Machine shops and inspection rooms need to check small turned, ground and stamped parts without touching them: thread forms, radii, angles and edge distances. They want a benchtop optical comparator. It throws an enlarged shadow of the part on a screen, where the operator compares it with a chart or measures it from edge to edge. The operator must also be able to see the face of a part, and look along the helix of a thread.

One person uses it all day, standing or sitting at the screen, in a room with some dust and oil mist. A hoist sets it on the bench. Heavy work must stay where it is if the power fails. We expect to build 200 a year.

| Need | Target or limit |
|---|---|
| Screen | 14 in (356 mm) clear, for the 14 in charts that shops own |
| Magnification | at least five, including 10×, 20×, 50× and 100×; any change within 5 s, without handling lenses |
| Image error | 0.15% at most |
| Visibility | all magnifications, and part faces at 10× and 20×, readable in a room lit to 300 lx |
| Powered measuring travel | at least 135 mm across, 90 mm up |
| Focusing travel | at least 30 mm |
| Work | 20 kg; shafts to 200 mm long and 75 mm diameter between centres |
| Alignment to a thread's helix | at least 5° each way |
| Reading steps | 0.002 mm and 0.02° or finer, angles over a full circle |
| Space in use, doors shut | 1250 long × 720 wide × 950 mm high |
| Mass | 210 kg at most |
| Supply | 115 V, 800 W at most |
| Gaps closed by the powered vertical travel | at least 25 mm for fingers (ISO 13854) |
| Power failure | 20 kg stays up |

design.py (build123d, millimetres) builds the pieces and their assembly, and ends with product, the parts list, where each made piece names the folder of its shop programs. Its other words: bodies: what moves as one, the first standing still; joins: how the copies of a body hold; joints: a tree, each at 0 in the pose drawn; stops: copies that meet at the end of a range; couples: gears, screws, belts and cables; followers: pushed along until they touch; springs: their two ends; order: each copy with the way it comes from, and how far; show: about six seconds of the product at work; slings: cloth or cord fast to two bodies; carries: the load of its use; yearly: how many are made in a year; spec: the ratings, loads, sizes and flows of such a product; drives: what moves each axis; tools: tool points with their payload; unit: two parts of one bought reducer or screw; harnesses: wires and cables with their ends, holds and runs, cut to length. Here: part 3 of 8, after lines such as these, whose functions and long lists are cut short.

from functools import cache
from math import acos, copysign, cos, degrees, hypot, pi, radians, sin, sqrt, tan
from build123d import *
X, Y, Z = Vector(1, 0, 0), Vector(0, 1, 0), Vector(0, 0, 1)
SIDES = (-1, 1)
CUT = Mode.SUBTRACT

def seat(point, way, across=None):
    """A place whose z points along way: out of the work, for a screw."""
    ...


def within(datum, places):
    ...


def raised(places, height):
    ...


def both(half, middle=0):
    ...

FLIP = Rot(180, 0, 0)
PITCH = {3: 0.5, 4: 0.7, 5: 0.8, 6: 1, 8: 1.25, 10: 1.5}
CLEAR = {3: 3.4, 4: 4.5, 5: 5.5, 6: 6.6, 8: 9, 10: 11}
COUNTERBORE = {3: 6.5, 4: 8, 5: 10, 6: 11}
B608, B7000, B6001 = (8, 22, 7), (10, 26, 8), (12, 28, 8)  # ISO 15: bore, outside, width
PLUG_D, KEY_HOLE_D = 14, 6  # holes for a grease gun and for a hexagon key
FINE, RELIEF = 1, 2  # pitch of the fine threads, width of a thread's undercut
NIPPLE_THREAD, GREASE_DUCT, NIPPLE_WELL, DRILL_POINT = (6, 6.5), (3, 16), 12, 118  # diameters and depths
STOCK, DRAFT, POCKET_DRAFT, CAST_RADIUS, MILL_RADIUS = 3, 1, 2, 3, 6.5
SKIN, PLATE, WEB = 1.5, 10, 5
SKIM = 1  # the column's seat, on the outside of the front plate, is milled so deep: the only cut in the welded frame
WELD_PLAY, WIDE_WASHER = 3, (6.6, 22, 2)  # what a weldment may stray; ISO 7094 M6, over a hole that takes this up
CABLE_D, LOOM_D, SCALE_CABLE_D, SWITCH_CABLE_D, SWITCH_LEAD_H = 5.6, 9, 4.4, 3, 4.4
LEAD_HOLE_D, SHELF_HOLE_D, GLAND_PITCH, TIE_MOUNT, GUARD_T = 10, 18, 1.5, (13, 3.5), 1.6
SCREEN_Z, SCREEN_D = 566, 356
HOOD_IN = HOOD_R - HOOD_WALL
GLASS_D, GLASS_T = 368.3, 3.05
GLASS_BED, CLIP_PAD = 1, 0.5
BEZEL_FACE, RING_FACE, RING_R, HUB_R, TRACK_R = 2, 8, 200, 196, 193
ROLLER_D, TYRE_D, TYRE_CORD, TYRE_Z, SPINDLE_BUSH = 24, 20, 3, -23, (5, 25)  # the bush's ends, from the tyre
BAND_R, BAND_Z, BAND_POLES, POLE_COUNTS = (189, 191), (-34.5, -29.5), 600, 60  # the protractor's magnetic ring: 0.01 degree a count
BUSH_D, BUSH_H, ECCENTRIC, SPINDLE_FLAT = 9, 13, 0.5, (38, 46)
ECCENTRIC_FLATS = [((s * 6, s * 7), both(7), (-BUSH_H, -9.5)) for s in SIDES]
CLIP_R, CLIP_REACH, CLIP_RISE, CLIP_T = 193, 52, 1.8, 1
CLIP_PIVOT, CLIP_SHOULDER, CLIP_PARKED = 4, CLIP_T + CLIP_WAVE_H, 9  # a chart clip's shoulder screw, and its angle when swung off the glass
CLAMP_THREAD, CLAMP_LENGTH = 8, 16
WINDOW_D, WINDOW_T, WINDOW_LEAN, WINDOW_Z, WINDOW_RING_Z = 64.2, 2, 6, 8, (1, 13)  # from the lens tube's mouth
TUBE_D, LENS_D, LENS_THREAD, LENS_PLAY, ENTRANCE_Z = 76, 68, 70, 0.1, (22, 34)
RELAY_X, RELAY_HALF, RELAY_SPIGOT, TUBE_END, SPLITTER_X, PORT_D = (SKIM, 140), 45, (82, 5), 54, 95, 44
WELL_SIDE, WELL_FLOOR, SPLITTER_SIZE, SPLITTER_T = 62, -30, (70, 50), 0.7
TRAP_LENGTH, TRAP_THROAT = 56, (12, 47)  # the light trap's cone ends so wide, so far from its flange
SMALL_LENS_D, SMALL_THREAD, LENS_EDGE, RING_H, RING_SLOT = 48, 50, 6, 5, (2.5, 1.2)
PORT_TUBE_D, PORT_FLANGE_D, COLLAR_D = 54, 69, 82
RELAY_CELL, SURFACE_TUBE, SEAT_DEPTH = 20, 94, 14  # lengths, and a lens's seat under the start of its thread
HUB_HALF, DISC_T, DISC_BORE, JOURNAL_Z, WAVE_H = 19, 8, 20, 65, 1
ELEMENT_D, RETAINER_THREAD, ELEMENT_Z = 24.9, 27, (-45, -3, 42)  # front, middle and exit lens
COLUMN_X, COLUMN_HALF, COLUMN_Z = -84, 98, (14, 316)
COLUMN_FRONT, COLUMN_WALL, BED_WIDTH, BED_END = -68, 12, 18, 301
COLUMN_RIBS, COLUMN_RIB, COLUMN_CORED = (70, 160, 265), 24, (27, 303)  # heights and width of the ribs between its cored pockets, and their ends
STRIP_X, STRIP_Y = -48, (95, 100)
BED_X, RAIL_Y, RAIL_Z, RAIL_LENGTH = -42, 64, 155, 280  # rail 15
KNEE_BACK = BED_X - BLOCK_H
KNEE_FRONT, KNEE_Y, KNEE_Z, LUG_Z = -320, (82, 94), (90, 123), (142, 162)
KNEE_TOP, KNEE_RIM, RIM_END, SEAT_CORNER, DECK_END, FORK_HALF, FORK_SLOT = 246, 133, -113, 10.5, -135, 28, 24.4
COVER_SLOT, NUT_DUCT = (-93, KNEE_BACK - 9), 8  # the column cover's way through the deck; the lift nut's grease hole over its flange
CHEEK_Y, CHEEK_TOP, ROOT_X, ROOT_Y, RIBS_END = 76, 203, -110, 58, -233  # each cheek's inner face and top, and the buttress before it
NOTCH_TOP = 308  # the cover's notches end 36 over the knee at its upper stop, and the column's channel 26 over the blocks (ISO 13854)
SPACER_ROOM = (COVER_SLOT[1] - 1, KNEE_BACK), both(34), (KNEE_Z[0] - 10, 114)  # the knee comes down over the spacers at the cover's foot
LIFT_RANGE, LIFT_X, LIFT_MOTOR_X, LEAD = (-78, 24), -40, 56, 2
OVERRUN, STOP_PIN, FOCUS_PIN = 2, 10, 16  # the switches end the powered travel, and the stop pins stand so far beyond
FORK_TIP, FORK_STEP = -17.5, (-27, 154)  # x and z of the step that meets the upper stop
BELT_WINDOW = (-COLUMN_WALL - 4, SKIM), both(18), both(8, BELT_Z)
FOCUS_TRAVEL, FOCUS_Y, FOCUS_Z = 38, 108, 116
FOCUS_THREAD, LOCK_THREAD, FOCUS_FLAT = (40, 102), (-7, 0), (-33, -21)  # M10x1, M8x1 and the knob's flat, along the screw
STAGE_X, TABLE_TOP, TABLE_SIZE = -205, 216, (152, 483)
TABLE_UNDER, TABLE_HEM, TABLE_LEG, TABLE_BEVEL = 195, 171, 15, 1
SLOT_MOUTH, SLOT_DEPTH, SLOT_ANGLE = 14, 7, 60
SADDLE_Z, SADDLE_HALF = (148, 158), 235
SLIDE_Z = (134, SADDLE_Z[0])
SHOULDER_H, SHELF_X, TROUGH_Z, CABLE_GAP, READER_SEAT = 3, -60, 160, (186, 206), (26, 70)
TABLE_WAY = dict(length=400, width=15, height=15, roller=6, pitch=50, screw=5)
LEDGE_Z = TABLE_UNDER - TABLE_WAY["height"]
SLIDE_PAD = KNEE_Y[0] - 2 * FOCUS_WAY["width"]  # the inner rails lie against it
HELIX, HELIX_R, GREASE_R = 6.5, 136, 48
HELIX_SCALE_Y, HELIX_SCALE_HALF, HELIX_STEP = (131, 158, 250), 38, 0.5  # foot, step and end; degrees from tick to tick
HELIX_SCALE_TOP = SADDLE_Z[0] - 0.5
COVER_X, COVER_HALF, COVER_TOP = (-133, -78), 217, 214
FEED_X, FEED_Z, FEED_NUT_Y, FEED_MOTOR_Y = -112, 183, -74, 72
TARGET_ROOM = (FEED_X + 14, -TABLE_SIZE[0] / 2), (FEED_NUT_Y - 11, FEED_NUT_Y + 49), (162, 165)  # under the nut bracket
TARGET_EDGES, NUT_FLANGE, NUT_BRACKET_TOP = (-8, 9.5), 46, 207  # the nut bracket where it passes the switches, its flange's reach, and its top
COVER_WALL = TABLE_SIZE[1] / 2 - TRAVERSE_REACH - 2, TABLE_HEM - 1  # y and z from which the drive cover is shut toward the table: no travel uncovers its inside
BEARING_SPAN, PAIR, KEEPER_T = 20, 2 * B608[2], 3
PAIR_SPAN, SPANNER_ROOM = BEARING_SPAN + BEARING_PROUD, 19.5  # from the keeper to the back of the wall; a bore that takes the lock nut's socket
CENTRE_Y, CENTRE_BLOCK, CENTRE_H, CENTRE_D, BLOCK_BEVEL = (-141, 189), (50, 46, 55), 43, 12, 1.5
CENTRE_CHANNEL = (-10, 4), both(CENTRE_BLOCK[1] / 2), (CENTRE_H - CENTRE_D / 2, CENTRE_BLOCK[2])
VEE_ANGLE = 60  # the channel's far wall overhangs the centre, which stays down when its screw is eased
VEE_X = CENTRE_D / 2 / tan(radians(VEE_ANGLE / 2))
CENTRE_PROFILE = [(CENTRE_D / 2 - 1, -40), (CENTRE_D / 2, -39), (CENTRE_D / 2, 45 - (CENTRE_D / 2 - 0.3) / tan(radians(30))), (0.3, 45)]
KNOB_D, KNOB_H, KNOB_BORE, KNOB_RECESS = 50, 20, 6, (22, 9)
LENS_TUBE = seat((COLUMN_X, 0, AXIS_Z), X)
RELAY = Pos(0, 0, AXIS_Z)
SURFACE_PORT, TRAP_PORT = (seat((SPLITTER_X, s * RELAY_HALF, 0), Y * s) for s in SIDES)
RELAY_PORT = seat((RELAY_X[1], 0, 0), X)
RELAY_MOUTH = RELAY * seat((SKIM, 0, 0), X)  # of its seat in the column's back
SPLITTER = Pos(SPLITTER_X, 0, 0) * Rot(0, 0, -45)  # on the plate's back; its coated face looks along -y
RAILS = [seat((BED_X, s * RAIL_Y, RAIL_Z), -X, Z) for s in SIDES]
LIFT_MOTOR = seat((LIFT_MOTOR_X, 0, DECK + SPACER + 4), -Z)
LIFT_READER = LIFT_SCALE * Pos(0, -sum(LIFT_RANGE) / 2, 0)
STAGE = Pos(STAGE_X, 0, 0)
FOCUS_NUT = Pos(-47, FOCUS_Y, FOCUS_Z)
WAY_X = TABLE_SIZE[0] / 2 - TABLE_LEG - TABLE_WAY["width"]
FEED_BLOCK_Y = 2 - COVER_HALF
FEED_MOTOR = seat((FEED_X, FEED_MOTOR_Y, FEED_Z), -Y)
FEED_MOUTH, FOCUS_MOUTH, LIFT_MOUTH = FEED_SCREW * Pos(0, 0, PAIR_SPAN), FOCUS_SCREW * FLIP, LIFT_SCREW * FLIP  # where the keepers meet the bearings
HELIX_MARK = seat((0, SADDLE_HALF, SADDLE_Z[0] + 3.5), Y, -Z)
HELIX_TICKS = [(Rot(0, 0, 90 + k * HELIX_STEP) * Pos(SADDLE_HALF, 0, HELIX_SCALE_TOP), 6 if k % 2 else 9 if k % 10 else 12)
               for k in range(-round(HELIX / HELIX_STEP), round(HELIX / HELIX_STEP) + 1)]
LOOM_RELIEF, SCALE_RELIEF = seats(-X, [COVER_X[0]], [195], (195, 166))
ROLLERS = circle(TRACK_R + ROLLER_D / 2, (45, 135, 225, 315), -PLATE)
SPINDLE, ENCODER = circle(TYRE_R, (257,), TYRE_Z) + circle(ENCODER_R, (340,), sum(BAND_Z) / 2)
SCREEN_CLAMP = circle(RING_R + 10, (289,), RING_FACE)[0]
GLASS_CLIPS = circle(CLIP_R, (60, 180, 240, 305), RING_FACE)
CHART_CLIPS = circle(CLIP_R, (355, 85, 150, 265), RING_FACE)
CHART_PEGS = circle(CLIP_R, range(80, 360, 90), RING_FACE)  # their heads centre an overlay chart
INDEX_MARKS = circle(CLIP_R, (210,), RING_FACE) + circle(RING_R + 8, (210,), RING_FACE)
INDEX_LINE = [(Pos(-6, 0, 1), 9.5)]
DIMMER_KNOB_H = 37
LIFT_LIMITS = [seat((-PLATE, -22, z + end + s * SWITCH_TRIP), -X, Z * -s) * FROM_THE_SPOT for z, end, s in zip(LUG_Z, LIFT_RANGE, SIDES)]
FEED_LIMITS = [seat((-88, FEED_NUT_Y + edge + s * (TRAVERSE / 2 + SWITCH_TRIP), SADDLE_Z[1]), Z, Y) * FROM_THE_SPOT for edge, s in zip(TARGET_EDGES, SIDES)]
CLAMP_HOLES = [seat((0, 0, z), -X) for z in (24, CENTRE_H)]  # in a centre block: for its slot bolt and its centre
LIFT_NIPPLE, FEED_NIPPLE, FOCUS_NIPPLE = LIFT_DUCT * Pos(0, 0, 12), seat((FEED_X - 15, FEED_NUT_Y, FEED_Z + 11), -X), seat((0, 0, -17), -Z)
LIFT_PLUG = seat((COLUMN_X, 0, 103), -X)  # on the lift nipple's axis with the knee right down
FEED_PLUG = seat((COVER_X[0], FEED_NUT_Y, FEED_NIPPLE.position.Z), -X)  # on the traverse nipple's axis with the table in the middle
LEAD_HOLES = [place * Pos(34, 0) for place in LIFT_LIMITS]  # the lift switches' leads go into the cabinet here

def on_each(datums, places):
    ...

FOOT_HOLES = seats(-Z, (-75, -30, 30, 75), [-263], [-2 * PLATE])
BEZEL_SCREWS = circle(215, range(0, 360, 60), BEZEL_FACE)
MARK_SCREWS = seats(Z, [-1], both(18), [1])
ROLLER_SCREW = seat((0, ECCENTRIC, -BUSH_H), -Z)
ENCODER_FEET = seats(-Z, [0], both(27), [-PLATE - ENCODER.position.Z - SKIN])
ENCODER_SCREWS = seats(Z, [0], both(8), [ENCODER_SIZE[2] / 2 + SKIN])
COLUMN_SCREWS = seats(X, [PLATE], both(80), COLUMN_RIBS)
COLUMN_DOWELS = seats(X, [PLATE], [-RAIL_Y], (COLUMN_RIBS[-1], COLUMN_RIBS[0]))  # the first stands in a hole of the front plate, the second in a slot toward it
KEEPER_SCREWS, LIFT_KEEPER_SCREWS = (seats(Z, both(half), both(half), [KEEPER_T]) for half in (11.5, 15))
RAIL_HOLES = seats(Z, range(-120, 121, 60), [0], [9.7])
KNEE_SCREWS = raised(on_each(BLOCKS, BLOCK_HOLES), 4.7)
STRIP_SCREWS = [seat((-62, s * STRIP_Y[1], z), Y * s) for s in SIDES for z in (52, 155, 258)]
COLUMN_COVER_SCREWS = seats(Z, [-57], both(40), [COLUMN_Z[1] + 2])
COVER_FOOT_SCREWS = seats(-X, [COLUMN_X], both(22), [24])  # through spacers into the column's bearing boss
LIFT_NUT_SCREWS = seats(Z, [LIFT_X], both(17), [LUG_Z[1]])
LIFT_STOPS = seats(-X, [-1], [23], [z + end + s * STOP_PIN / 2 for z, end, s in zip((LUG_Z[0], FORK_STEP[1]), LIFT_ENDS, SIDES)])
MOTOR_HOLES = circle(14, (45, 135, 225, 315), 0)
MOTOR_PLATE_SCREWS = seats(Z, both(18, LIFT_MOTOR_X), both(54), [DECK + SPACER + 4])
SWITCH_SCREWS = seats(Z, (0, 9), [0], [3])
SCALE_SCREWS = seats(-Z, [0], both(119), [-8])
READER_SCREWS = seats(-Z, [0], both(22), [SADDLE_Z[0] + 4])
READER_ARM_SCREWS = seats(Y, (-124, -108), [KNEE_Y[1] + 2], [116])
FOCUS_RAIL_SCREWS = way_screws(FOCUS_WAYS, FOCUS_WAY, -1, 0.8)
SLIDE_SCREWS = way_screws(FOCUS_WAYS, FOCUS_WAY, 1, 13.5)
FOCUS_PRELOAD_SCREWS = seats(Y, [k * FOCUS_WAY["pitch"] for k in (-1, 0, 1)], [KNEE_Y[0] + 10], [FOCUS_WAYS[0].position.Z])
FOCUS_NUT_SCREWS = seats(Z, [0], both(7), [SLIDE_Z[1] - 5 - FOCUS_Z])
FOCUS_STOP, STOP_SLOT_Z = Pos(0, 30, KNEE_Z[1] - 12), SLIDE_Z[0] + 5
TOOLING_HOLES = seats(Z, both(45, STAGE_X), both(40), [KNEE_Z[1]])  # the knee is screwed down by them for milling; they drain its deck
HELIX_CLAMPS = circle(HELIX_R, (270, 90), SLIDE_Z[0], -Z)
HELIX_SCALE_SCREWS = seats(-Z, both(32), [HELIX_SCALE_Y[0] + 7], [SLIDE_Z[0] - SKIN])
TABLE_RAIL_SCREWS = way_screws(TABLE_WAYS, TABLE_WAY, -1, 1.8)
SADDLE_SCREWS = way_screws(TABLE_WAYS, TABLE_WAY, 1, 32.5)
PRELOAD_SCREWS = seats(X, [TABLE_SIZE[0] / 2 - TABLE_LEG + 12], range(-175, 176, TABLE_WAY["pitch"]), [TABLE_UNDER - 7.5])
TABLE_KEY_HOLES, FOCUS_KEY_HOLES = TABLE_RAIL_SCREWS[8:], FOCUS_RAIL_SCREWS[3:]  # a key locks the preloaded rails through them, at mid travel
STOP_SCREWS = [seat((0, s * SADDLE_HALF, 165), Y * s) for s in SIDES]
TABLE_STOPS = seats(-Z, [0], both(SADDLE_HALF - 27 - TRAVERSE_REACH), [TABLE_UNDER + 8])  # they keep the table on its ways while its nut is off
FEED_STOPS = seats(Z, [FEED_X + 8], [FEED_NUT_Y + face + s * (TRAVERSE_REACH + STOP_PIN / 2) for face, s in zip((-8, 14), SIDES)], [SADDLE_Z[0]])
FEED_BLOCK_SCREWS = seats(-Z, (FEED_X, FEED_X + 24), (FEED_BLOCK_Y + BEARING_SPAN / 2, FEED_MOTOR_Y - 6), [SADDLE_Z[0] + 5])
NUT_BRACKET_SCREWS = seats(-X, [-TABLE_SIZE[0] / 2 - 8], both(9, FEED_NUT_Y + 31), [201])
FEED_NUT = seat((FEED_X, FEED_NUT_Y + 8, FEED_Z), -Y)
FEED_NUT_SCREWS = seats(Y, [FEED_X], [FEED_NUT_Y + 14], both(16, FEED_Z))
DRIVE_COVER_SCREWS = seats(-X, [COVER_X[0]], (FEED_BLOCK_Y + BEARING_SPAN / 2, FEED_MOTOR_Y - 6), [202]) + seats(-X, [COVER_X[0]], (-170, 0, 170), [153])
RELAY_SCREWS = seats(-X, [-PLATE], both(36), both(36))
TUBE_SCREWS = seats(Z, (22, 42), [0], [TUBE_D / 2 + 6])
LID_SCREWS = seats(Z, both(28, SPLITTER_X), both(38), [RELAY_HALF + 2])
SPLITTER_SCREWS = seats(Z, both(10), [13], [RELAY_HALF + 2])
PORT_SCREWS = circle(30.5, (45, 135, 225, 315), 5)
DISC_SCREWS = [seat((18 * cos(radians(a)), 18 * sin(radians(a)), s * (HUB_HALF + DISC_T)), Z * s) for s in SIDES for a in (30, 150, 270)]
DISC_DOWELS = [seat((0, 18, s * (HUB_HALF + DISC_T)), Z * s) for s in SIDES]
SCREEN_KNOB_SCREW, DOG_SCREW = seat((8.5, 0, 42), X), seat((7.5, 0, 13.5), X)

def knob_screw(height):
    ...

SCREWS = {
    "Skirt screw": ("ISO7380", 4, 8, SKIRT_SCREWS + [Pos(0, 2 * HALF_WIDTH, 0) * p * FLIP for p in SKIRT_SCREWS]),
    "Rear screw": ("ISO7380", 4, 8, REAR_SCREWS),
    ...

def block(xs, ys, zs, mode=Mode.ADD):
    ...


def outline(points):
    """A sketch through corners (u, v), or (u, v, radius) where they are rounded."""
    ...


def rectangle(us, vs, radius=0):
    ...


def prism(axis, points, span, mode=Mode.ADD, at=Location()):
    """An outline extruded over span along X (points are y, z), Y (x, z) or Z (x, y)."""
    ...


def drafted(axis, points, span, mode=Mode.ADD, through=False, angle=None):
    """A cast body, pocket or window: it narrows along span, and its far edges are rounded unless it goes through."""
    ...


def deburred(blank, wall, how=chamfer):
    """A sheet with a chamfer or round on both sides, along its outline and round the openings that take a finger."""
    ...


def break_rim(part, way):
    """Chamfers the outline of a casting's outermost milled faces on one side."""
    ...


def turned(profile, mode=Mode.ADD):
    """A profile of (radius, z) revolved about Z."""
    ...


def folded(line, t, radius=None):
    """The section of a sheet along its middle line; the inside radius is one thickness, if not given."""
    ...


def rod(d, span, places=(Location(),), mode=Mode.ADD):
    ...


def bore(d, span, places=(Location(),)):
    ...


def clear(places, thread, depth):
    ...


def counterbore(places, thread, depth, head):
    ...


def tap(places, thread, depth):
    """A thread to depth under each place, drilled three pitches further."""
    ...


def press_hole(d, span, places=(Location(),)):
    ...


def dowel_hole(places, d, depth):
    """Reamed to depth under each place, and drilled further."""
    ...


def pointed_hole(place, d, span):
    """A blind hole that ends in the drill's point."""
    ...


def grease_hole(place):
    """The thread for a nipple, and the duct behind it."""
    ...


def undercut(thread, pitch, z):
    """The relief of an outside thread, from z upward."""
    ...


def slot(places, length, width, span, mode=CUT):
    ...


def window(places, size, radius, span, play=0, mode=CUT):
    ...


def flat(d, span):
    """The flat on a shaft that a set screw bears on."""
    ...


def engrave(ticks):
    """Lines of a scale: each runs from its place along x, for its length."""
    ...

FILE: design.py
def make_hood_former():
    span = (-2 * PLATE, -PLATE)
    with BuildPart() as part:
        rod(2 * HOOD_IN, span)
        bore(2 * RING_R + 6, span)
        bore(ROLLER_D + 4, (20, -20), ROLLERS + [SPINDLE])
        window([ENCODER * Pos(-4, 0)], (30, 72), 4, (10, 25))
        tap(BEZEL_SCREWS, 4, 22)
    return part.part


def make_hood_foot():
    span = (-2 * PLATE, -PLATE)
    with BuildPart() as part:
        prism("Z", [(-120, -170), (-120, -215, 8), (-90, -280, 8), (90, -280, 8), (120, -215, 8), (120, -170)], span)
        bore(2 * HOOD_IN, span)
        bore(6 + 2 * WELD_PLAY, (0, -PLATE), FOOT_HOLES)
    return part.part


# Screen

def make_bezel():
    with BuildPart() as part:
        turned([(HUB_R + 1, -PLATE), (HOOD_IN - 1.5, -PLATE), (HOOD_IN - 0.5, 1 - PLATE), (HOOD_IN - 0.5, BEZEL_FACE), (HUB_R + 1, BEZEL_FACE)])
        clear(BEZEL_SCREWS, 4, 12)
        tap(on_each(ROLLERS, [ROLLER_SCREW]), 4, BUSH_H + 12)
        bore(BUSH_D, (0, 30), [SPINDLE])
        tap([SCREEN_CLAMP], CLAMP_THREAD, 18)
        tap(within(ENCODER, ENCODER_FEET), 3, 7.5)
        tap(within(INDEX_MARKS[1], MARK_SCREWS), 3, 13.5)
    return part.part


def make_screen_ring():
    seat_r, seat_z, back = GLASS_D / 2 + GLASS_BED, RING_FACE - GLASS_T - GLASS_BED, BEZEL_FACE + 0.1  # takes a 14 in screen glass
    band_seat = [(BAND_R[1] - 0.5, -26), (BAND_R[1] - 0.5, BAND_Z[1]), (BAND_R[0], BAND_Z[1]), (BAND_R[0], -35)]  # turned with the rollers' track
    with BuildPart() as part:
        turned([(seat_r, RING_FACE), (RING_R - 0.5, RING_FACE), (RING_R, RING_FACE - 0.5), (RING_R, back), (HUB_R, back), (HUB_R, -13.9), (TRACK_R, -13.9),
                (TRACK_R, -20), (HUB_R, -20), (HUB_R, -26), *band_seat, (186, -35), (186, -6), (SCREEN_D / 2, 0), (SCREEN_D / 2, seat_z), (seat_r, seat_z)])
        tap(GLASS_CLIPS + CHART_CLIPS + CHART_PEGS + within(INDEX_MARKS[0], MARK_SCREWS), 3, 7.5)
    return part.part


def make_screen_roller():
    inside = BUSH_D / 2 + 0.025
    with BuildPart() as part:
        turned([(inside, -0.1), (7, -0.1), (7, -4), (ROLLER_D / 2, -4, 0.5), (ROLLER_D / 2, -9.9, 0.5), (inside, -9.9)])
    return part.part


def make_roller_eccentric():  # turned on its screw, it takes up the ring's play and sets the tyre's squeeze
    journal = BUSH_D / 2 - 0.025
    with BuildPart() as part:
        turned([(0, 0), (journal, 0), (journal, -10), (7, -10), (7, -BUSH_H, 0.5), (0, -BUSH_H)])
        for room in ECCENTRIC_FLATS:
            block(*room, CUT)
        bore(4.2, (0, -BUSH_H), [ROLLER_SCREW])
    return part.part


def make_screen_spindle():
    rim, floor, half = TYRE_D / 2 - 1, TYRE_D / 2 - TYRE_CORD, TYRE_CORD / 2 + 0.1
    collar, journal = SPINDLE_BUSH[0] - 0.1, KNOB_BORE / 2 - 0.02
    with BuildPart() as part:
        turned([(0, -3), (rim, -3), (rim, -half), (floor, -half), (floor, half), (rim, half), (rim, 3), (0, 3)])
        turned([(0, 3), (6, 3), (6, collar), (journal, collar), (journal, 45), (journal - 0.5, 45.5), (0, 45.5)])
        flat(KNOB_BORE, SPINDLE_FLAT)
    return part.part


def make_encoder_bracket():  # slotted to set the read head's gap
    foot, top = ENCODER_FEET[0].position.Z + SKIN / 2, ENCODER_SCREWS[0].position.Z - SKIN / 2
    with BuildPart() as part:
        prism("X", folded([(-33, foot), (-17, foot), (-17, top), (17, top), (17, foot), (33, foot)], SKIN), both(8))
        slot(ENCODER_FEET, 6, CLEAR[3], (-SKIN, 0))
        clear(ENCODER_SCREWS, 3, SKIN)
    return part.part


def make_screen_knob():
    foot = BEZEL_FACE - TYRE_Z + 0.1
    with BuildPart() as part:
        turned([(0, foot), (5, foot), (5, 37), (12, 37, 1), (12, 50, 2), (0, 50)])
        bore(KNOB_BORE, (foot, SPINDLE_FLAT[1]))
        bore(3, (-8.5, 4), [SCREEN_KNOB_SCREW])
    return part.part


def thumb_screw(thread, length, head, height, neck=0):
    """A knurled head whose underside, or neck, bears at z = 0."""
    with BuildPart() as part:
        turned([(0, -length), (thread / 2 - 0.7, -length), (thread / 2, 0.7 - length), (thread / 2, neck), (head / 2, neck, 0.5), (head / 2, neck + height, 1.5), (0, neck + height)])
        if neck:
            rod(14, (0, neck))
        undercut(thread, PITCH[thread], -RELIEF)
    return part.part


def make_screen_clamp():
    return thumb_screw(CLAMP_THREAD, CLAMP_LENGTH, 24, 10)


def glass_tab(thickness):
    with BuildPart() as part:
        prism("Z", rectangle((-14, 4.5), both(6), 3), (0, thickness))
        bore(CLEAR[3], (0, thickness))
    return part.part


def make_glass_clip():
    return glass_tab(1)


def make_chart_clip():
    """A spring finger: swung in about its shoulder screw, against a wave washer's friction, it presses its button on an overlay chart with 3 N."""
    low, high = CLIP_T / 2, CLIP_T / 2 + CLIP_RISE
    with BuildSketch() as blank:
        add(outline([(-3, 0), (3, 0), (2, CLIP_REACH), (-2, CLIP_REACH)]))
        with Locations((0, 0), (0, CLIP_REACH)):
            Circle(4.5)
    with BuildPart() as part:
        prism("X", folded([(-5, low), (8, low), (8 + CLIP_RISE / tan(radians(15)), high), (CLIP_REACH + 5, high)], CLIP_T, 4 * CLIP_T), both(5))
        extrude(blank.sketch, 5, mode=Mode.INTERSECT)
        bore(CLIP_PIVOT + 0.1, (0, CLIP_T))
        bore(3.1, (0, 5), [Pos(0, CLIP_REACH)])
    return part.part


def make_index_mark():
    with BuildPart() as part:
        prism("Z", rectangle((-6, 3.5), both(23), 3), (0, 1))
        clear(MARK_SCREWS, 3, 1)
        engrave(INDEX_LINE)
    return part.part


# Column and knee

def column_casting():
    """Parted at its back, with stock on the back, the ends, the strips' seats and the rail beds."""
    low, top = COLUMN_Z
    channel = [(-87, -10, 6), (-30, -10, 6), (-30, 50, 6), (30, 50, 6), (30, -10, 6), (87, -10, 6), (87, top - 9, 6), (-87, top - 9, 6)]
    walls = sorted([*COLUMN_CORED, *[z for rib in COLUMN_RIBS for z in both(COLUMN_RIB / 2, rib)]])
    with BuildPart() as part:
        drafted("X", rectangle(both(COLUMN_HALF + 1), (low - STOCK - 1, top + STOCK + 1), 5), (SKIM + STOCK, COLUMN_FRONT))
        drafted("X", channel, (COLUMN_FRONT, BED_X - 2.5), CUT)  # the blocks run here, round the bearing boss
        drafted("X", rectangle(both(48), (low + 21, top - 16), 8), (COLUMN_FRONT, -COLUMN_WALL), CUT)  # the screw's well
        for s in SIDES:  # cored from behind right into the corners, so that it freezes evenly
            for zs in zip(walls[::2], walls[1::2]):
                drafted("X", rectangle((s * 57, s * 89), zs, 8), (SKIM + STOCK, -24), CUT)
    return part.part


def rail_beds():
    """Rail bed 15: the near rail is pushed against the inner shoulder, the far one is set to it."""
    return [((BED_X - STOCK, BED_X), ys, (0, BED_END)) for ys in ((7.5 - RAIL_Y - BED_WIDTH, 7.5 - RAIL_Y), both(BED_WIDTH / 2, RAIL_Y))]


def switch_seats():
    return [((-COLUMN_WALL, -PLATE), both(7, place.position.Y), both(17, place.position.Z)) for place in LIFT_LIMITS]

def make_column():
    with BuildPart() as part:
        add(column_casting())
        block((COLUMN_X, SKIM), both(STRIP_Y[1]), COLUMN_Z, Mode.INTERSECT)
        for s in SIDES:
            block((COLUMN_X, STRIP_X), [s * y for y in STRIP_Y], COLUMN_Z, CUT)
        for xs, ys, zs in rail_beds() + switch_seats() + [BELT_WINDOW]:
            prism("X", rectangle(ys, zs, MILL_RADIUS), xs, CUT)
        bore(TUBE_D + 0.5, (0, 100), [LENS_TUBE])
        bore(RELAY_SPIGOT[0], (0, -RELAY_SPIGOT[1] - 0.5), [RELAY_MOUTH])
        bearing_seat(LIFT_MOUTH, B7000, 26)  # housing seat 6000, which a 7000 shares
        bore(LEAD_HOLE_D, (STOCK, -PLATE - SKIM), LEAD_HOLES)
        counterbore(within(RELAY, RELAY_SCREWS), 6, PLATE + SKIM, STOCK)
        press_hole(STOP_PIN, (-1 - SKIM, COLUMN_WALL), LIFT_STOPS)
        dowel_hole(COLUMN_DOWELS, 8, 25)
        tap(COLUMN_SCREWS, 8, 28)
        tap(on_each(RAILS, RAIL_HOLES), 4, 21.5)
        bore(4, (0, -15), STRIP_SCREWS + COLUMN_COVER_SCREWS)
        tap(COVER_FOOT_SCREWS, 4, 27)
        tap(within(LIFT_MOUTH, LIFT_KEEPER_SCREWS), 4, 12)
        tap(on_each(LIFT_LIMITS, SWITCH_SCREWS), 3, 13)
    return part.part


def keeper(bearing, screws, thread):
    """A square plate that clamps the outer rings of a pair of bearings in their seat."""
    half = screws[-1].position.X + 1.5 * thread
    with BuildPart() as part:
        prism("Z", rectangle(both(half), both(half), 4), (0, KEEPER_T))
        bore(bearing[1] - 2.5, (0, KEEPER_T))
        clear(screws, thread, KEEPER_T)
    return part.part


def make_lift_keeper():
    return keeper(B7000, LIFT_KEEPER_SCREWS, 4)


def make_bearing_keeper():
    return keeper(B608, KEEPER_SCREWS, 3)


def column_strip_blank():
    with BuildPart() as part:
        block((COLUMN_X, STRIP_X), (0, STRIP_Y[1] - STRIP_Y[0]), COLUMN_Z)
        clear(within(Pos(0, STRIP_Y[1], 0), STRIP_SCREWS), 4, 5)
    return part.part


def make_column_strip():
    return deburred(column_strip_blank(), STRIP_Y[1] - STRIP_Y[0])


def column_cover_blank():
    top = COLUMN_Z[1] + 1
    with BuildPart() as part:
        prism("Y", folded([(COLUMN_X + 1, COLUMN_Z[0]), (COLUMN_X + 1, top), (STRIP_X, top)], 2), both(STRIP_Y[0] - 0.3))
        for s in SIDES:  # the knee's cheeks pass here
            block((COLUMN_X, COLUMN_X + 2), (s * (CHEEK_Y - 3), s * STRIP_Y[1]), (0, NOTCH_TOP), CUT)
        bore(TUBE_D + 1, (0, 2), [LENS_TUBE])
        bore(PLUG_D, (0, -2), [LIFT_PLUG])
        clear(COLUMN_COVER_SCREWS + COVER_FOOT_SCREWS, 4, 2)
    return part.part


def make_column_cover():
    return deburred(column_cover_blank(), 2)


def knee_casting():
    """Parted at its underside: a deck, ribbed in front and solid behind, whose two buttresses and cheeks rise into the back plate."""
    low, top = KNEE_Z
    side, back, boss, pad = KNEE_Y[1] - 0.5, KNEE_BACK + 2 * STOCK, KNEE_FRONT - STOCK - 0.5, KNEE_Y[1] + STOCK
    rim, root, tip = KNEE_RIM + STOCK, LUG_Z[1] + STOCK, KNEE_TOP + 5
    plan = [(boss, -side, 8), (back, -side, 7), (back, side, 7), (-94, side, 8), (-101, pad, 8), (-131, pad, 8), (-138, side, 8),
            (KNEE_FRONT + BEARING_SPAN, side, 4), (KNEE_FRONT + BEARING_SPAN, FOCUS_Y + 20, 7), (boss, FOCUS_Y + 20, 7)]
    with BuildPart() as part:
        drafted("Z", plan, (low, KNEE_TOP))
        prism("Y", [(boss, rim), (ROOT_X - 1, rim, 3), (ROOT_X, root, 4), (-96, root, 5), (-95, CHEEK_TOP, 5), (-82, CHEEK_TOP, 3), (-81, tip), (boss, tip)],
              both(FOCUS_Y + 25), CUT)
        prism("Z", rectangle(COVER_SLOT, both(CHEEK_Y), 4), (low, root), CUT)  # cored: the column cover hangs here
        drafted("Z", rectangle((DECK_END, COVER_SLOT[1]), both(CHEEK_Y), 4), (root, tip), CUT, through=True, angle=-DRAFT)
        drafted("Z", rectangle((DECK_END - 3, COVER_SLOT[1] - 3), both(ROOT_Y), 6.5), (root, top - 2), CUT, angle=DRAFT)
        prism("X", [(-45, tip), (-43, root, 12), (43, root, 12), (45, tip)], (COLUMN_X, back), CUT)  # round the lens tube
        drafted("Z", rectangle((boss - 10, DECK_END + 15), both(KNEE_Y[0] - 2.5), 5), (rim, top + STOCK), CUT)
        drafted("Z", rectangle((STAGE_X - 68, DECK_END + 15), both(SLIDE_PAD + 4), 8), (top + STOCK, top - 2), CUT)
        for s in SIDES:
            drafted("Z", rectangle((KNEE_FRONT + 7, RIBS_END), (s * 4, s * KNEE_Y[0]), 8), (low, top - 12), CUT)
        drafted("Z", rectangle((KNEE_BACK - 8, FORK_TIP + STOCK), both(FORK_HALF + STOCK), 5), (LUG_Z[0] - STOCK, LUG_Z[1] + STOCK))  # the fork that rests on the lift nut
        fillet(part.edges(Select.NEW).filter_by_position(Axis.X, KNEE_BACK, back).filter_by_position(Axis.Z, low, LUG_Z[1]), CAST_RADIUS)
    return part.part


def knee_rooms():
    """What is milled from the knee."""
    return [((KNEE_FRONT - 10, RIM_END), both(FOCUS_Y + 25), (KNEE_RIM, KNEE_TOP)),  # rims
            ((COLUMN_X, 0), both(FORK_HALF + STOCK), (LUG_Z[1], KNEE_TOP)),  # fork
            ((FORK_TIP, 0), both(FORK_HALF + STOCK), LUG_Z),  # its tips, which the limit switches sense
            ((FORK_STEP[0], 0), (FORK_SLOT / 2, FORK_HALF), (FORK_STEP[1], LUG_Z[1])),  # its step
            *[((KNEE_BACK, 0), (s * FORK_HALF, s * KNEE_Y[1]), (0, KNEE_TOP)) for s in SIDES],  # square block 15 table
            ((KNEE_BACK, 0), both(FORK_HALF + STOCK), (0, LUG_Z[0])),  # the lift nut's seat
            ((KNEE_FRONT - 10, KNEE_FRONT), (-KNEE_Y[1], FOCUS_Y + 25), (0, KNEE_TOP)),  # front
            ((-140, -92), (KNEE_Y[1], KNEE_Y[1] + STOCK + 1), (KNEE_Z[0], 210))]  # the reader arm's pad


def make_knee():
    with BuildPart() as part:
        add(knee_casting())
        for room in knee_rooms():
            block(*room, CUT)
        prism("Z", rectangle((KNEE_FRONT - 20, RIM_END), both(KNEE_Y[0]), SEAT_CORNER), (KNEE_Z[1], KNEE_RIM), CUT)  # way seats and their shoulders
        slot([Pos(LIFT_X + 20, 0)], FORK_SLOT + 40, FORK_SLOT, LUG_Z)
        clear(LIFT_NUT_SCREWS, 4, 20)
        grease_hole(LIFT_NIPPLE)
        pointed_hole(LIFT_NIPPLE, NIPPLE_WELL, (NIPPLE_WELL, 0))
        bearing_seat(FOCUS_MOUTH, B608, PAIR_SPAN)
        tap(within(FOCUS_MOUTH, KEEPER_SCREWS), 3, 9.5)
        counterbore(KNEE_SCREWS, 4, 5, KNEE_BACK - DECK_END)
        prism("X", rectangle(*SPACER_ROOM[1:], MILL_RADIUS), SPACER_ROOM[0], CUT)
        tap(within(STAGE, FOCUS_RAIL_SCREWS), 4, 22)
        bore(4, (-10, 2), within(STAGE, FOCUS_PRELOAD_SCREWS))
        tap(READER_ARM_SCREWS, 4, 14)
        dowel_hole(raised([STAGE * FOCUS_STOP], 12), FOCUS_PIN, 12.5)
        clear(TOOLING_HOLES, 6, KNEE_Z[1] - KNEE_Z[0])
    return part.part


def bearing_seat(mouth, bearing, wall):
    """A seat for two bearings side by side, and the shaft's way through the shoulder behind them."""
    bore(bearing[1], (0, -2 * bearing[2]), [mouth])
    bore(bearing[1] - 4, (0, -wall), [mouth])


def motor_seat(place, depth):
    bore(22.2, (0, depth), [place])
    bore(CLEAR[3], (0, depth), within(place, MOTOR_HOLES))


def make_motor_plate():  # slotted to tension the belt
    with BuildPart() as part:
        prism("Z", rectangle(both(30), both(63), 5), (0, 4))
        motor_seat(Location(), 4)
        slot(within(LIFT_MOTOR.inverse(), MOTOR_PLATE_SCREWS), 9, CLEAR[4], (-4, 0))
    return part.part


def make_reader_arm():
    side, z = LIFT_READER.position.Y + 10, LIFT_READER.position.Z
    with BuildPart() as part:
        prism("Z", folded([(-132, KNEE_Y[1] + 1), (-89, KNEE_Y[1] + 1), (-89, side), (-20, side)], 2), (104, z + 20))
        block((-132, -88), (KNEE_Y[1], KNEE_Y[1] + 8), (128, z + 20), CUT)
        block((-76, -20), (side - 1, side + 1), (104, z - 20), CUT)
        clear(READER_ARM_SCREWS, 4, 2)
        clear(SCREWS["Lift reader screw"][3], 3, 2)
    return part.part


# Stage

def make_focus_screw():  # from the knob: its seat, the lock nut's thread, journal, collar and feed thread
    stub, end, collar = KNOB_BORE / 2 - 0.01, FOCUS_FLAT[0], FOCUS_THREAD[0] - RELIEF
    with BuildPart() as part:
        turned([(0, end), (stub - 0.5, end), (stub, end + 0.5), (stub, LOCK_THREAD[0]), (3.3, LOCK_THREAD[0]), (4, LOCK_THREAD[0] + 0.7), (4, PAIR), (6, PAIR), (6, collar),
                (5, collar), (5, FOCUS_THREAD[1] - 0.7), (4.3, FOCUS_THREAD[1]), (0, FOCUS_THREAD[1])])
        undercut(8, FINE, LOCK_THREAD[1])
        undercut(10, FINE, collar)
        flat(KNOB_BORE, FOCUS_FLAT)
    return part.part


def make_focus_nut():
    with BuildPart() as part:
        prism("X", rectangle(both(12), (FOCUS_NIPPLE.position.Z, SLIDE_Z[0] - FOCUS_Z), 1), both(10))
        bore(10, both(10), [seat((0, 0, 0), X)])
        tap(FOCUS_NUT_SCREWS, 4, 17.5)
        grease_hole(FOCUS_NIPPLE)
    return part.part


def slide_casting():
    """Parted at its top, with stock on both faces."""
    low, top = SLIDE_Z[0] - STOCK, SLIDE_Z[1] + STOCK
    with BuildPart() as part:
        drafted("Z", [(x * s, y * s, 10) for s in SIDES for x, y in ((70, -122), (70, 122), (35, 152), (-35, 152))], (top, low - SHOULDER_H))
        for s in SIDES:
            drafted("Z", rectangle(both(90), (s * (SLIDE_PAD + STOCK), s * 170), 5), (low - 2 * SHOULDER_H, low), CUT)
    return part.part


def make_focus_slide():
    low, top = SLIDE_Z
    with BuildPart() as part:
        add(slide_casting())
        prism("X", [(-160, top), (-160, low), (-SLIDE_PAD, low), (-SLIDE_PAD, low - SHOULDER_H), (SLIDE_PAD, low - SHOULDER_H), (SLIDE_PAD, low), (160, low), (160, top)],
              both(80), Mode.INTERSECT)
        break_rim(part, Z)
        press_hole(12, (low - SHOULDER_H, top))
        turned(rectangle(both(3, GREASE_R), (top - 1, top)), CUT)  # holds grease for the helix faces
        with BuildSketch(Plane.XY.offset(low)):
            for angle in (90, 270):
                with BuildLine(mode=Mode.PRIVATE):
                    arc = CenterArc((0, 0), HELIX_R, angle - HELIX, 2 * HELIX)
                SlotArc(arc, 6.2)
        extrude(amount=top - low, mode=CUT)
        slot([FOCUS_STOP], FOCUS_TRAVEL + FOCUS_PIN, FOCUS_PIN + 1, (0, STOP_SLOT_Z - FOCUS_STOP.position.Z))
        counterbore(SLIDE_SCREWS, 5, 10, 10)
        bore(KEY_HOLE_D, (0, 20), FOCUS_KEY_HOLES)
        counterbore(within(FOCUS_NUT, FOCUS_NUT_SCREWS), 4, 10, 10)
        tap(HELIX_SCALE_SCREWS, 4, 9.5)
    return part.part


def make_helix_scale():  # reaches from the focus slide to the index mark on the saddle's far end
    (foot, step, end), low, high = HELIX_SCALE_Y, SLIDE_Z[0] - SKIN / 2, HELIX_SCALE_TOP - SKIN / 2
    with BuildPart() as part:
        prism("X", folded([(foot, low), (step, low), (step, high), (end, high)], SKIN), both(HELIX_SCALE_HALF))
        prism("Z", rectangle(both(HELIX_SCALE_HALF), (foot, end), 4), (low - SKIN, high + SKIN), Mode.INTERSECT)
        prism("Z", rectangle(both(25), (0, HELIX_R + 10), 6), both(SKIN, low), CUT)  # the far clamp swings here
        clear(HELIX_SCALE_SCREWS, 4, SKIN)
        engrave(HELIX_TICKS)
    return part.part


def saddle_plan(stock=0):
    """The saddle from above, with the shelf for the traverse drive."""
    front, step, back, end, shelf = COVER_X[0] + SKIN - stock, -85 - stock, 60 + stock, SADDLE_HALF + stock, stock - FEED_BLOCK_Y
    half = [(back, end, 6 + stock), (step, end, 6 + stock), (step, shelf, 11 - stock), (front, shelf, 2 + stock)]
    return half + [(x, -y, radius) for x, y, radius in half[::-1]]


def saddle_casting():
    """Parted at its underside: two ribs carry the ways, and the scale runs in the trough between them."""
    low, floor = SADDLE_Z
    top = LEDGE_Z + SHOULDER_H + STOCK
    with BuildPart() as part:
        drafted("Z", saddle_plan(STOCK), (low - STOCK, top))
        for s, level in ((-1, floor + STOCK), (1, floor)):
            drafted("Z", rectangle((s * 53, s * 150), both(SADDLE_HALF + 20), 5), (top, level), CUT)
        drafted("Z", rectangle(both(25), both(SADDLE_HALF - 12), 8), (top, TROUGH_Z), CUT)
    return part.part


def saddle_rooms():
    """What is milled from the saddle's top, by name."""
    inside, ends, over = WAY_X - TABLE_WAY["width"], both(SADDLE_HALF), TABLE_UNDER
    return [*[("way seat", ((s * inside, s * 55), ends, (LEDGE_Z, over))) for s in SIDES],
            *[("relief under the table's rail", ((s * WAY_X, s * 55), ends, (LEDGE_Z - 2, LEDGE_Z))) for s in SIDES],
            ("drive shelf", ((COVER_X[0], SHELF_X), ends, (SADDLE_Z[1], SADDLE_Z[1] + STOCK))),
            ("gap for the reader's cable", ((SHELF_X, -20), CABLE_GAP, (TROUGH_Z, over)))]


def make_saddle():
    low, floor = SADDLE_Z
    with BuildPart() as part:
        add(saddle_casting())
        prism("Z", saddle_plan(), (low, LEDGE_Z + SHOULDER_H), Mode.INTERSECT)
        for _, room in saddle_rooms():
            block(*room, CUT)
        break_rim(part, -Z)
        window([Location()], READER_SEAT, MILL_RADIUS, (floor, TROUGH_Z))
        bore(KEY_HOLE_D, (0, TABLE_UNDER - low), TABLE_KEY_HOLES)
        bore(12.03, SADDLE_Z)
        press_hole(STOP_PIN, (0, floor - low), FEED_STOPS)
        counterbore(SADDLE_SCREWS, 6, 25, 7)
        counterbore(READER_SCREWS, 3, 6, 4)
        counterbore(FEED_BLOCK_SCREWS, 4, 5, 5)
        tap(HELIX_CLAMPS, 6, 26)
        tap(STOP_SCREWS, 8, 18)
        tap(within(HELIX_MARK, MARK_SCREWS), 3, 7.5)
        tap(on_each(FEED_LIMITS, SWITCH_SCREWS), 3, 13)
        tap(DRIVE_COVER_SCREWS, 4, 10)
    return part.part


def dovetail(top, bottom):
    """The section of the table's slot between two depths under its face."""
    half = [SLOT_MOUTH / 2 + depth / tan(radians(SLOT_ANGLE)) for depth in (top, bottom)]
    return [(-half[0], -top), (-half[1], -bottom), (half[1], -bottom), (half[0], -top)]


def table_casting():
    """Parted at its top, with stock on all but its pockets."""
    half, end = (size / 2 + STOCK for size in TABLE_SIZE)
    with BuildPart() as part:
        drafted("Z", rectangle(both(half + 0.5), both(end + 0.5), 5), (TABLE_TOP + STOCK, TABLE_HEM - STOCK))
        drafted("Z", rectangle(both(half - TABLE_LEG - 2 * STOCK + 0.5), both(end + 20), 5), (TABLE_HEM - STOCK, TABLE_UNDER - STOCK), CUT)
        for s in SIDES:
            for y in (-154, 0, 154):
                drafted("Z", rectangle((s * 15, s * 43), both(72, y), 8), (TABLE_UNDER - STOCK, TABLE_UNDER + 9), CUT)
    return part.part


def make_table():
    half, ends = TABLE_SIZE[0] / 2, both(TABLE_SIZE[1] / 2)
    with BuildPart() as part:
        add(table_casting())
        block(both(half), ends, (TABLE_HEM, TABLE_TOP), Mode.INTERSECT)
        chamfer(part.edges().group_by(Axis.Z)[-1], TABLE_BEVEL)
        block(both(half - TABLE_LEG), ends, (TABLE_HEM, TABLE_UNDER), CUT)
        prism("Y", dovetail(0, SLOT_DEPTH), ends, CUT, at=Pos(0, 0, TABLE_TOP))
        break_rim(part, -Z)
        tap(TABLE_RAIL_SCREWS, 5, 21.5)
        tap(NUT_BRACKET_SCREWS, 4, 17.5)
        tap(within(Pos(0, 0, TABLE_UNDER), SCALE_SCREWS), 4, 17.2)
        bore(4, (-12, 3), PRELOAD_SCREWS)
        dowel_hole(raised(TABLE_STOPS, 8), 8, 8)
    return part.part


def drive_block(span):
    prism("Y", [(COVER_X[0] + SKIN, SADDLE_Z[1]), (COVER_X[1] - 2, SADDLE_Z[1]), (COVER_X[1] - 2, COVER_TOP - SKIN), (COVER_X[0] + SKIN, COVER_TOP - SKIN, 3)], span)
    tap(FEED_BLOCK_SCREWS, 4, 13.5)
    tap(DRIVE_COVER_SCREWS, 4, 9.5)


def make_bearing_block():
    with BuildPart() as part:
        drive_block((FEED_BLOCK_Y, FEED_BLOCK_Y + BEARING_SPAN))
        bearing_seat(FEED_MOUTH, B608, PAIR_SPAN)
        bore(SPANNER_ROOM, (0, -PAIR_SPAN), [FEED_MOUTH])
        tap(within(FEED_MOUTH, KEEPER_SCREWS), 3, 9.5)
    return part.part


def make_motor_block():
    with BuildPart() as part:
        drive_block((FEED_MOTOR_Y - 12, FEED_MOTOR_Y))
        motor_seat(FEED_MOTOR, 12)
        bore(COUNTERBORE[3], (4, 12), within(FEED_MOTOR, MOTOR_HOLES))
    return part.part


def make_nut_bracket():
    face, tip, low = -TABLE_SIZE[0] / 2, FEED_NIPPLE.position.X, TARGET_ROOM[2][0]
    plan = [(face, -8), (face, NUT_FLANGE), (face - 8, NUT_FLANGE, 1), (face - 8, 8, 8.5), (tip, 8, 1), (tip, -8, 1)]
    with BuildPart() as part:
        prism("Z", plan, (low, NUT_BRACKET_TOP), at=Pos(0, FEED_NUT_Y))
        block(*TARGET_ROOM, CUT)  # the limit switches sense this face
        bore(22.2, (0, 16), [FEED_NUT])
        tap(FEED_NUT_SCREWS, 3, 17.5)
        clear(NUT_BRACKET_SCREWS, 4, 8)
        grease_hole(FEED_NIPPLE)
    return part.part


def drive_cover_blank():
    front, wall, top, (start, hem) = COVER_X[0] + SKIN / 2, COVER_X[1] - SKIN / 2, COVER_TOP - SKIN / 2, COVER_WALL
    with BuildPart() as part:
        prism("Y", folded([(front, SADDLE_Z[0]), (front, top), (COVER_X[1], top)], SKIN), both(COVER_HALF))
        prism("X", folded([(COVER_HALF - 5, top), (COVER_HALF + 3, top), (COVER_HALF + 3, SADDLE_Z[1])], SKIN), (COVER_X[0] + 4, COVER_X[1]))
        for s in SIDES:  # a wall at each end, with a relief beside its bend
            block((wall - 4, COVER_X[1]), (s * (start - 2), s * (COVER_HALF + 5)), (SADDLE_Z[1], COVER_TOP), CUT)
            prism("Y", folded([(wall - 6, top), (wall, top), (wall, hem)], SKIN), (s * start, s * COVER_HALF))
        clear(DRIVE_COVER_SCREWS, 4, SKIN)
        bore(PLUG_D, (0, -SKIN), [FEED_PLUG])
        bore(LOOM_D + 6, (0, -SKIN), [LOOM_RELIEF])
        bore(SCALE_CABLE_D + 6, (0, -SKIN), [SCALE_RELIEF])
    return part.part


def make_drive_cover():
    return deburred(drive_cover_blank(), SKIN)


def knob(height):
    """With a recess for its cap."""
    inside, rim = KNOB_BORE / 2, KNOB_D / 2
    with BuildPart() as part:
        turned([(inside, 0), (rim, 0, 1), (rim, height, 0.8), (rim - 1.5, height), (rim - 1.5, height - 1), (inside, height - 1)])
        if height > KNOB_H:
            bore(KNOB_RECESS[0], (0, KNOB_RECESS[1]))  # over the bush nut
        bore(4, (-14.5, 0), [knob_screw(height)])
        bore(CLEAR[4], (0, rim), [knob_screw(height)])
    return part.part


def make_hand_knob():  # smooth, since the traverse motor turns it too
    return knob(KNOB_H)


def make_dimmer_knob():
    return knob(DIMMER_KNOB_H)


def make_knob_cap():
    with BuildPart() as part:
        rod(KNOB_D - 3.3, (-1, 0))
    return part.part


def make_centre_block():
    width, length, height = CENTRE_BLOCK
    floor = CENTRE_CHANNEL[2][0]
    with BuildPart() as part:
        block(both(width / 2), both(length / 2), (0, height))
        block(*CENTRE_CHANNEL, CUT)
        prism("Y", [(0, floor), (VEE_X, floor), (0, floor + VEE_X * tan(radians(VEE_ANGLE)))], both(length / 2), CUT)
        chamfer(part.edges().group_by(Axis.Z)[-1], BLOCK_BEVEL)
        block(both(SLOT_MOUTH / 2 - 0.04), both(length / 2), (-2, 0))  # tenon
        bore(8.2, (-2, 31))
        bore(5, (0, width), CLAMP_HOLES)
    return part.part


def make_centre():
    (_, heel), *_, (_, point) = CENTRE_PROFILE
    with BuildPart() as part:
        turned([(0, heel), *CENTRE_PROFILE, (0, point)])
    return part.part


def make_slot_bolt():  # the thumb screw's cone lifts it by its groove, and its own cone bears in the dovetail
    *_, foot, neck = dovetail(2.5, SLOT_DEPTH - 1)
    groove, end = CLAMP_HOLES[0].position.Z - 0.5, 0.3 - SLOT_DEPTH
    with BuildPart() as part:
        turned([(0, end), (foot[0], end), foot, neck, (4, neck[1]), (4, groove - 2.5), (2.5, groove - 2.5), (2.5, groove), (4, groove + 1.5), (4, 29.5), (3.5, 30), (0, 30)])
    return part.part


def make_thumb_screw():
    """From the flat of its cone point."""
    with BuildPart() as part:
        turned([(0, 0), (0.5, 0), (2.5, 2), (2.5, 30), (7.5, 30, 0.5), (7.5, 37, 1), (0, 37)])
        undercut(5, PITCH[5], 30 - RELIEF)
    return part.part


def make_helix_clamp():
    return thumb_screw(6, 23, 24, 8, neck=8)


# Optics

def lens_seat(place, lens, thread, edge=LENS_EDGE):
    """From the lens's inner face outward: its bore, an undercut, and the thread for its ring."""
    bore(lens + LENS_PLAY, (0, edge), [place])
    bore(thread + 0.4, (edge - RELIEF, edge), [place])
    bore(thread, (edge, edge + ENTRANCE_Z[0]), [place])


def make_lens_tube():
    """From its mouth."""
    length, outside = TUBE_END - COLUMN_X, TUBE_D / 2 - 0.03
    with BuildPart() as part:
        turned([(32, 0), (outside, 0, 0.5), (outside, length - 1), (outside - 1, length), (32, length)])
        lens_seat(Pos(0, 0, ENTRANCE_Z[1]) * FLIP, LENS_D, LENS_THREAD, ENTRANCE_Z[1] - ENTRANCE_Z[0])
    return part.part


def ring_slot(thread):
    return both(thread / 2 + 1), both(RING_SLOT[0] / 2), (0, RING_SLOT[1])


def lens_ring(thread, height=RING_H):
    """Threaded outside, and slotted for a ring spanner; its top bears on the lens."""
    outside, inside = thread / 2, thread / 2 - 2.75
    with BuildPart() as part:
        turned([(inside, 0), (outside - 0.5, 0), (outside, 0.5), (outside, height - 0.5), (outside - 0.5, height), (inside, height)])
        block(*ring_slot(thread), CUT)
    return part.part


def make_lens_ring():
    return lens_ring(LENS_THREAD)


def make_window_ring():  # the quarter-wave window is cemented into it on a leaning jig
    return lens_ring(LENS_THREAD, WINDOW_RING_Z[1] - WINDOW_RING_Z[0])


def make_small_lens_ring():
    return lens_ring(SMALL_THREAD)


def make_lens_retainer():
    return lens_ring(RETAINER_THREAD)


def make_relay_housing():
    along = seat((0, 0, 0), X)
    with BuildPart() as part:
        prism("X", rectangle(both(RELAY_HALF), both(RELAY_HALF)), RELAY_X)
        rod(RELAY_SPIGOT[0] - LENS_PLAY, (RELAY_X[0] - RELAY_SPIGOT[1], RELAY_X[0]), [along])
        bore(TUBE_D, (RELAY_X[0] - RELAY_SPIGOT[1], TUBE_END), [along])
        bore(SMALL_LENS_D, RELAY_X, [along])
        window([Pos(SPLITTER_X, 0)], (WELL_SIDE, WELL_SIDE), 12, (WELL_FLOOR, RELAY_HALF))
        bore(SMALL_LENS_D, (0, -20), [SURFACE_PORT, TRAP_PORT])
        tap(RELAY_SCREWS, 6, 27)
        bore(5, (-8, 1), TUBE_SCREWS)
        tap(LID_SCREWS, 3, 10)
        tap(on_each([SURFACE_PORT, RELAY_PORT, TRAP_PORT], PORT_SCREWS), 3, 13.5)
    return part.part


def make_relay_lid():
    with BuildPart() as part:
        window([Pos(SPLITTER_X, 0)], (76, 88), 4, (RELAY_HALF, RELAY_HALF + 2), mode=Mode.ADD)
        clear(LID_SCREWS + within(SPLITTER, SPLITTER_SCREWS), 3, 2)
    return part.part

def make_splitter_frame():  # hangs from the relay lid
    (width, height), land, top = SPLITTER_SIZE, 3, RELAY_HALF - 1
    half, low = width / 2 + 2, -height / 2 - land
    with BuildPart() as part:
        prism("X", folded([(1, low), (1, top), (19, top)], 2), both(16))
        prism("Y", rectangle(both(half), both(-low), 2), (0, 2))
        prism("Y", rectangle(both(width / 2 - land), both(height / 2 - land), 14), (0, 2), CUT)
        tap(SPLITTER_SCREWS, 3, 4)
    return part.part


def make_light_trap():  # its black cone swallows the surface light that goes through the splitter
    (throat, end), pilot, flange, tube = TRAP_THROAT, SMALL_LENS_D / 2 - 0.03, PORT_FLANGE_D / 2, PORT_TUBE_D / 2
    with BuildPart() as part:
        turned([(PORT_D / 2, -3), (pilot - 0.5, -3), (pilot, -2.5), (pilot, 0), (flange, 0), (flange, 5, 0.5), (tube, 5), (tube, TRAP_LENGTH, 0.5), (0, TRAP_LENGTH),
                (0, end + RELIEF + throat / 2 * tan(radians(20))), (throat / 2, end + RELIEF), (throat / 2, end)])
        clear(PORT_SCREWS, 3, 5)
    return part.part


def port_cell(length):
    """A flanged tube on a port of the relay housing, with a lens close to the port."""
    inside, pilot, flange, tube = PORT_D / 2, SMALL_LENS_D / 2 - 0.03, PORT_FLANGE_D / 2, PORT_TUBE_D / 2
    with BuildPart() as part:
        turned([(inside, -3), (pilot - 0.5, -3), (pilot, -2.5), (pilot, 0), (flange, 0), (flange, 5, 0.5), (tube, 5), (tube, length, 0.5), (inside, length)])
        lens_seat(Pos(0, 0, RELAY_CELL - SEAT_DEPTH), SMALL_LENS_D, SMALL_THREAD)
        if length > RELAY_CELL:
            bore(SMALL_THREAD + 0.4, (RELAY_CELL, length))
        clear(PORT_SCREWS, 3, 5)
    return part.part


def make_surface_tube():
    return port_cell(SURFACE_TUBE)


def make_relay_cell():
    return port_cell(RELAY_CELL)


def make_turret_spindle():  # shaft seats 6001
    pilot, journal, end = DISC_BORE / 2 - 0.01, B6001[0] / 2, JOURNAL_Z + B6001[2] + 1
    half = [(24.5, HUB_HALF, 0.5), (pilot, HUB_HALF), (pilot, HUB_HALF + DISC_T), (8, HUB_HALF + DISC_T + 2), (8, JOURNAL_Z), (journal - 0.25, JOURNAL_Z),
            (journal - 0.25, JOURNAL_Z + 1.3), (journal, JOURNAL_Z + 1.3), (journal, end - 0.5), (journal - 0.5, end), (0, end)]
    with BuildPart() as part:
        turned([(r, -z, *radius) for r, z, *radius in half[::-1]] + half)
        tap(DISC_SCREWS, 4, 18)
        dowel_hole(DISC_DOWELS, 4, 16)
    return part.part
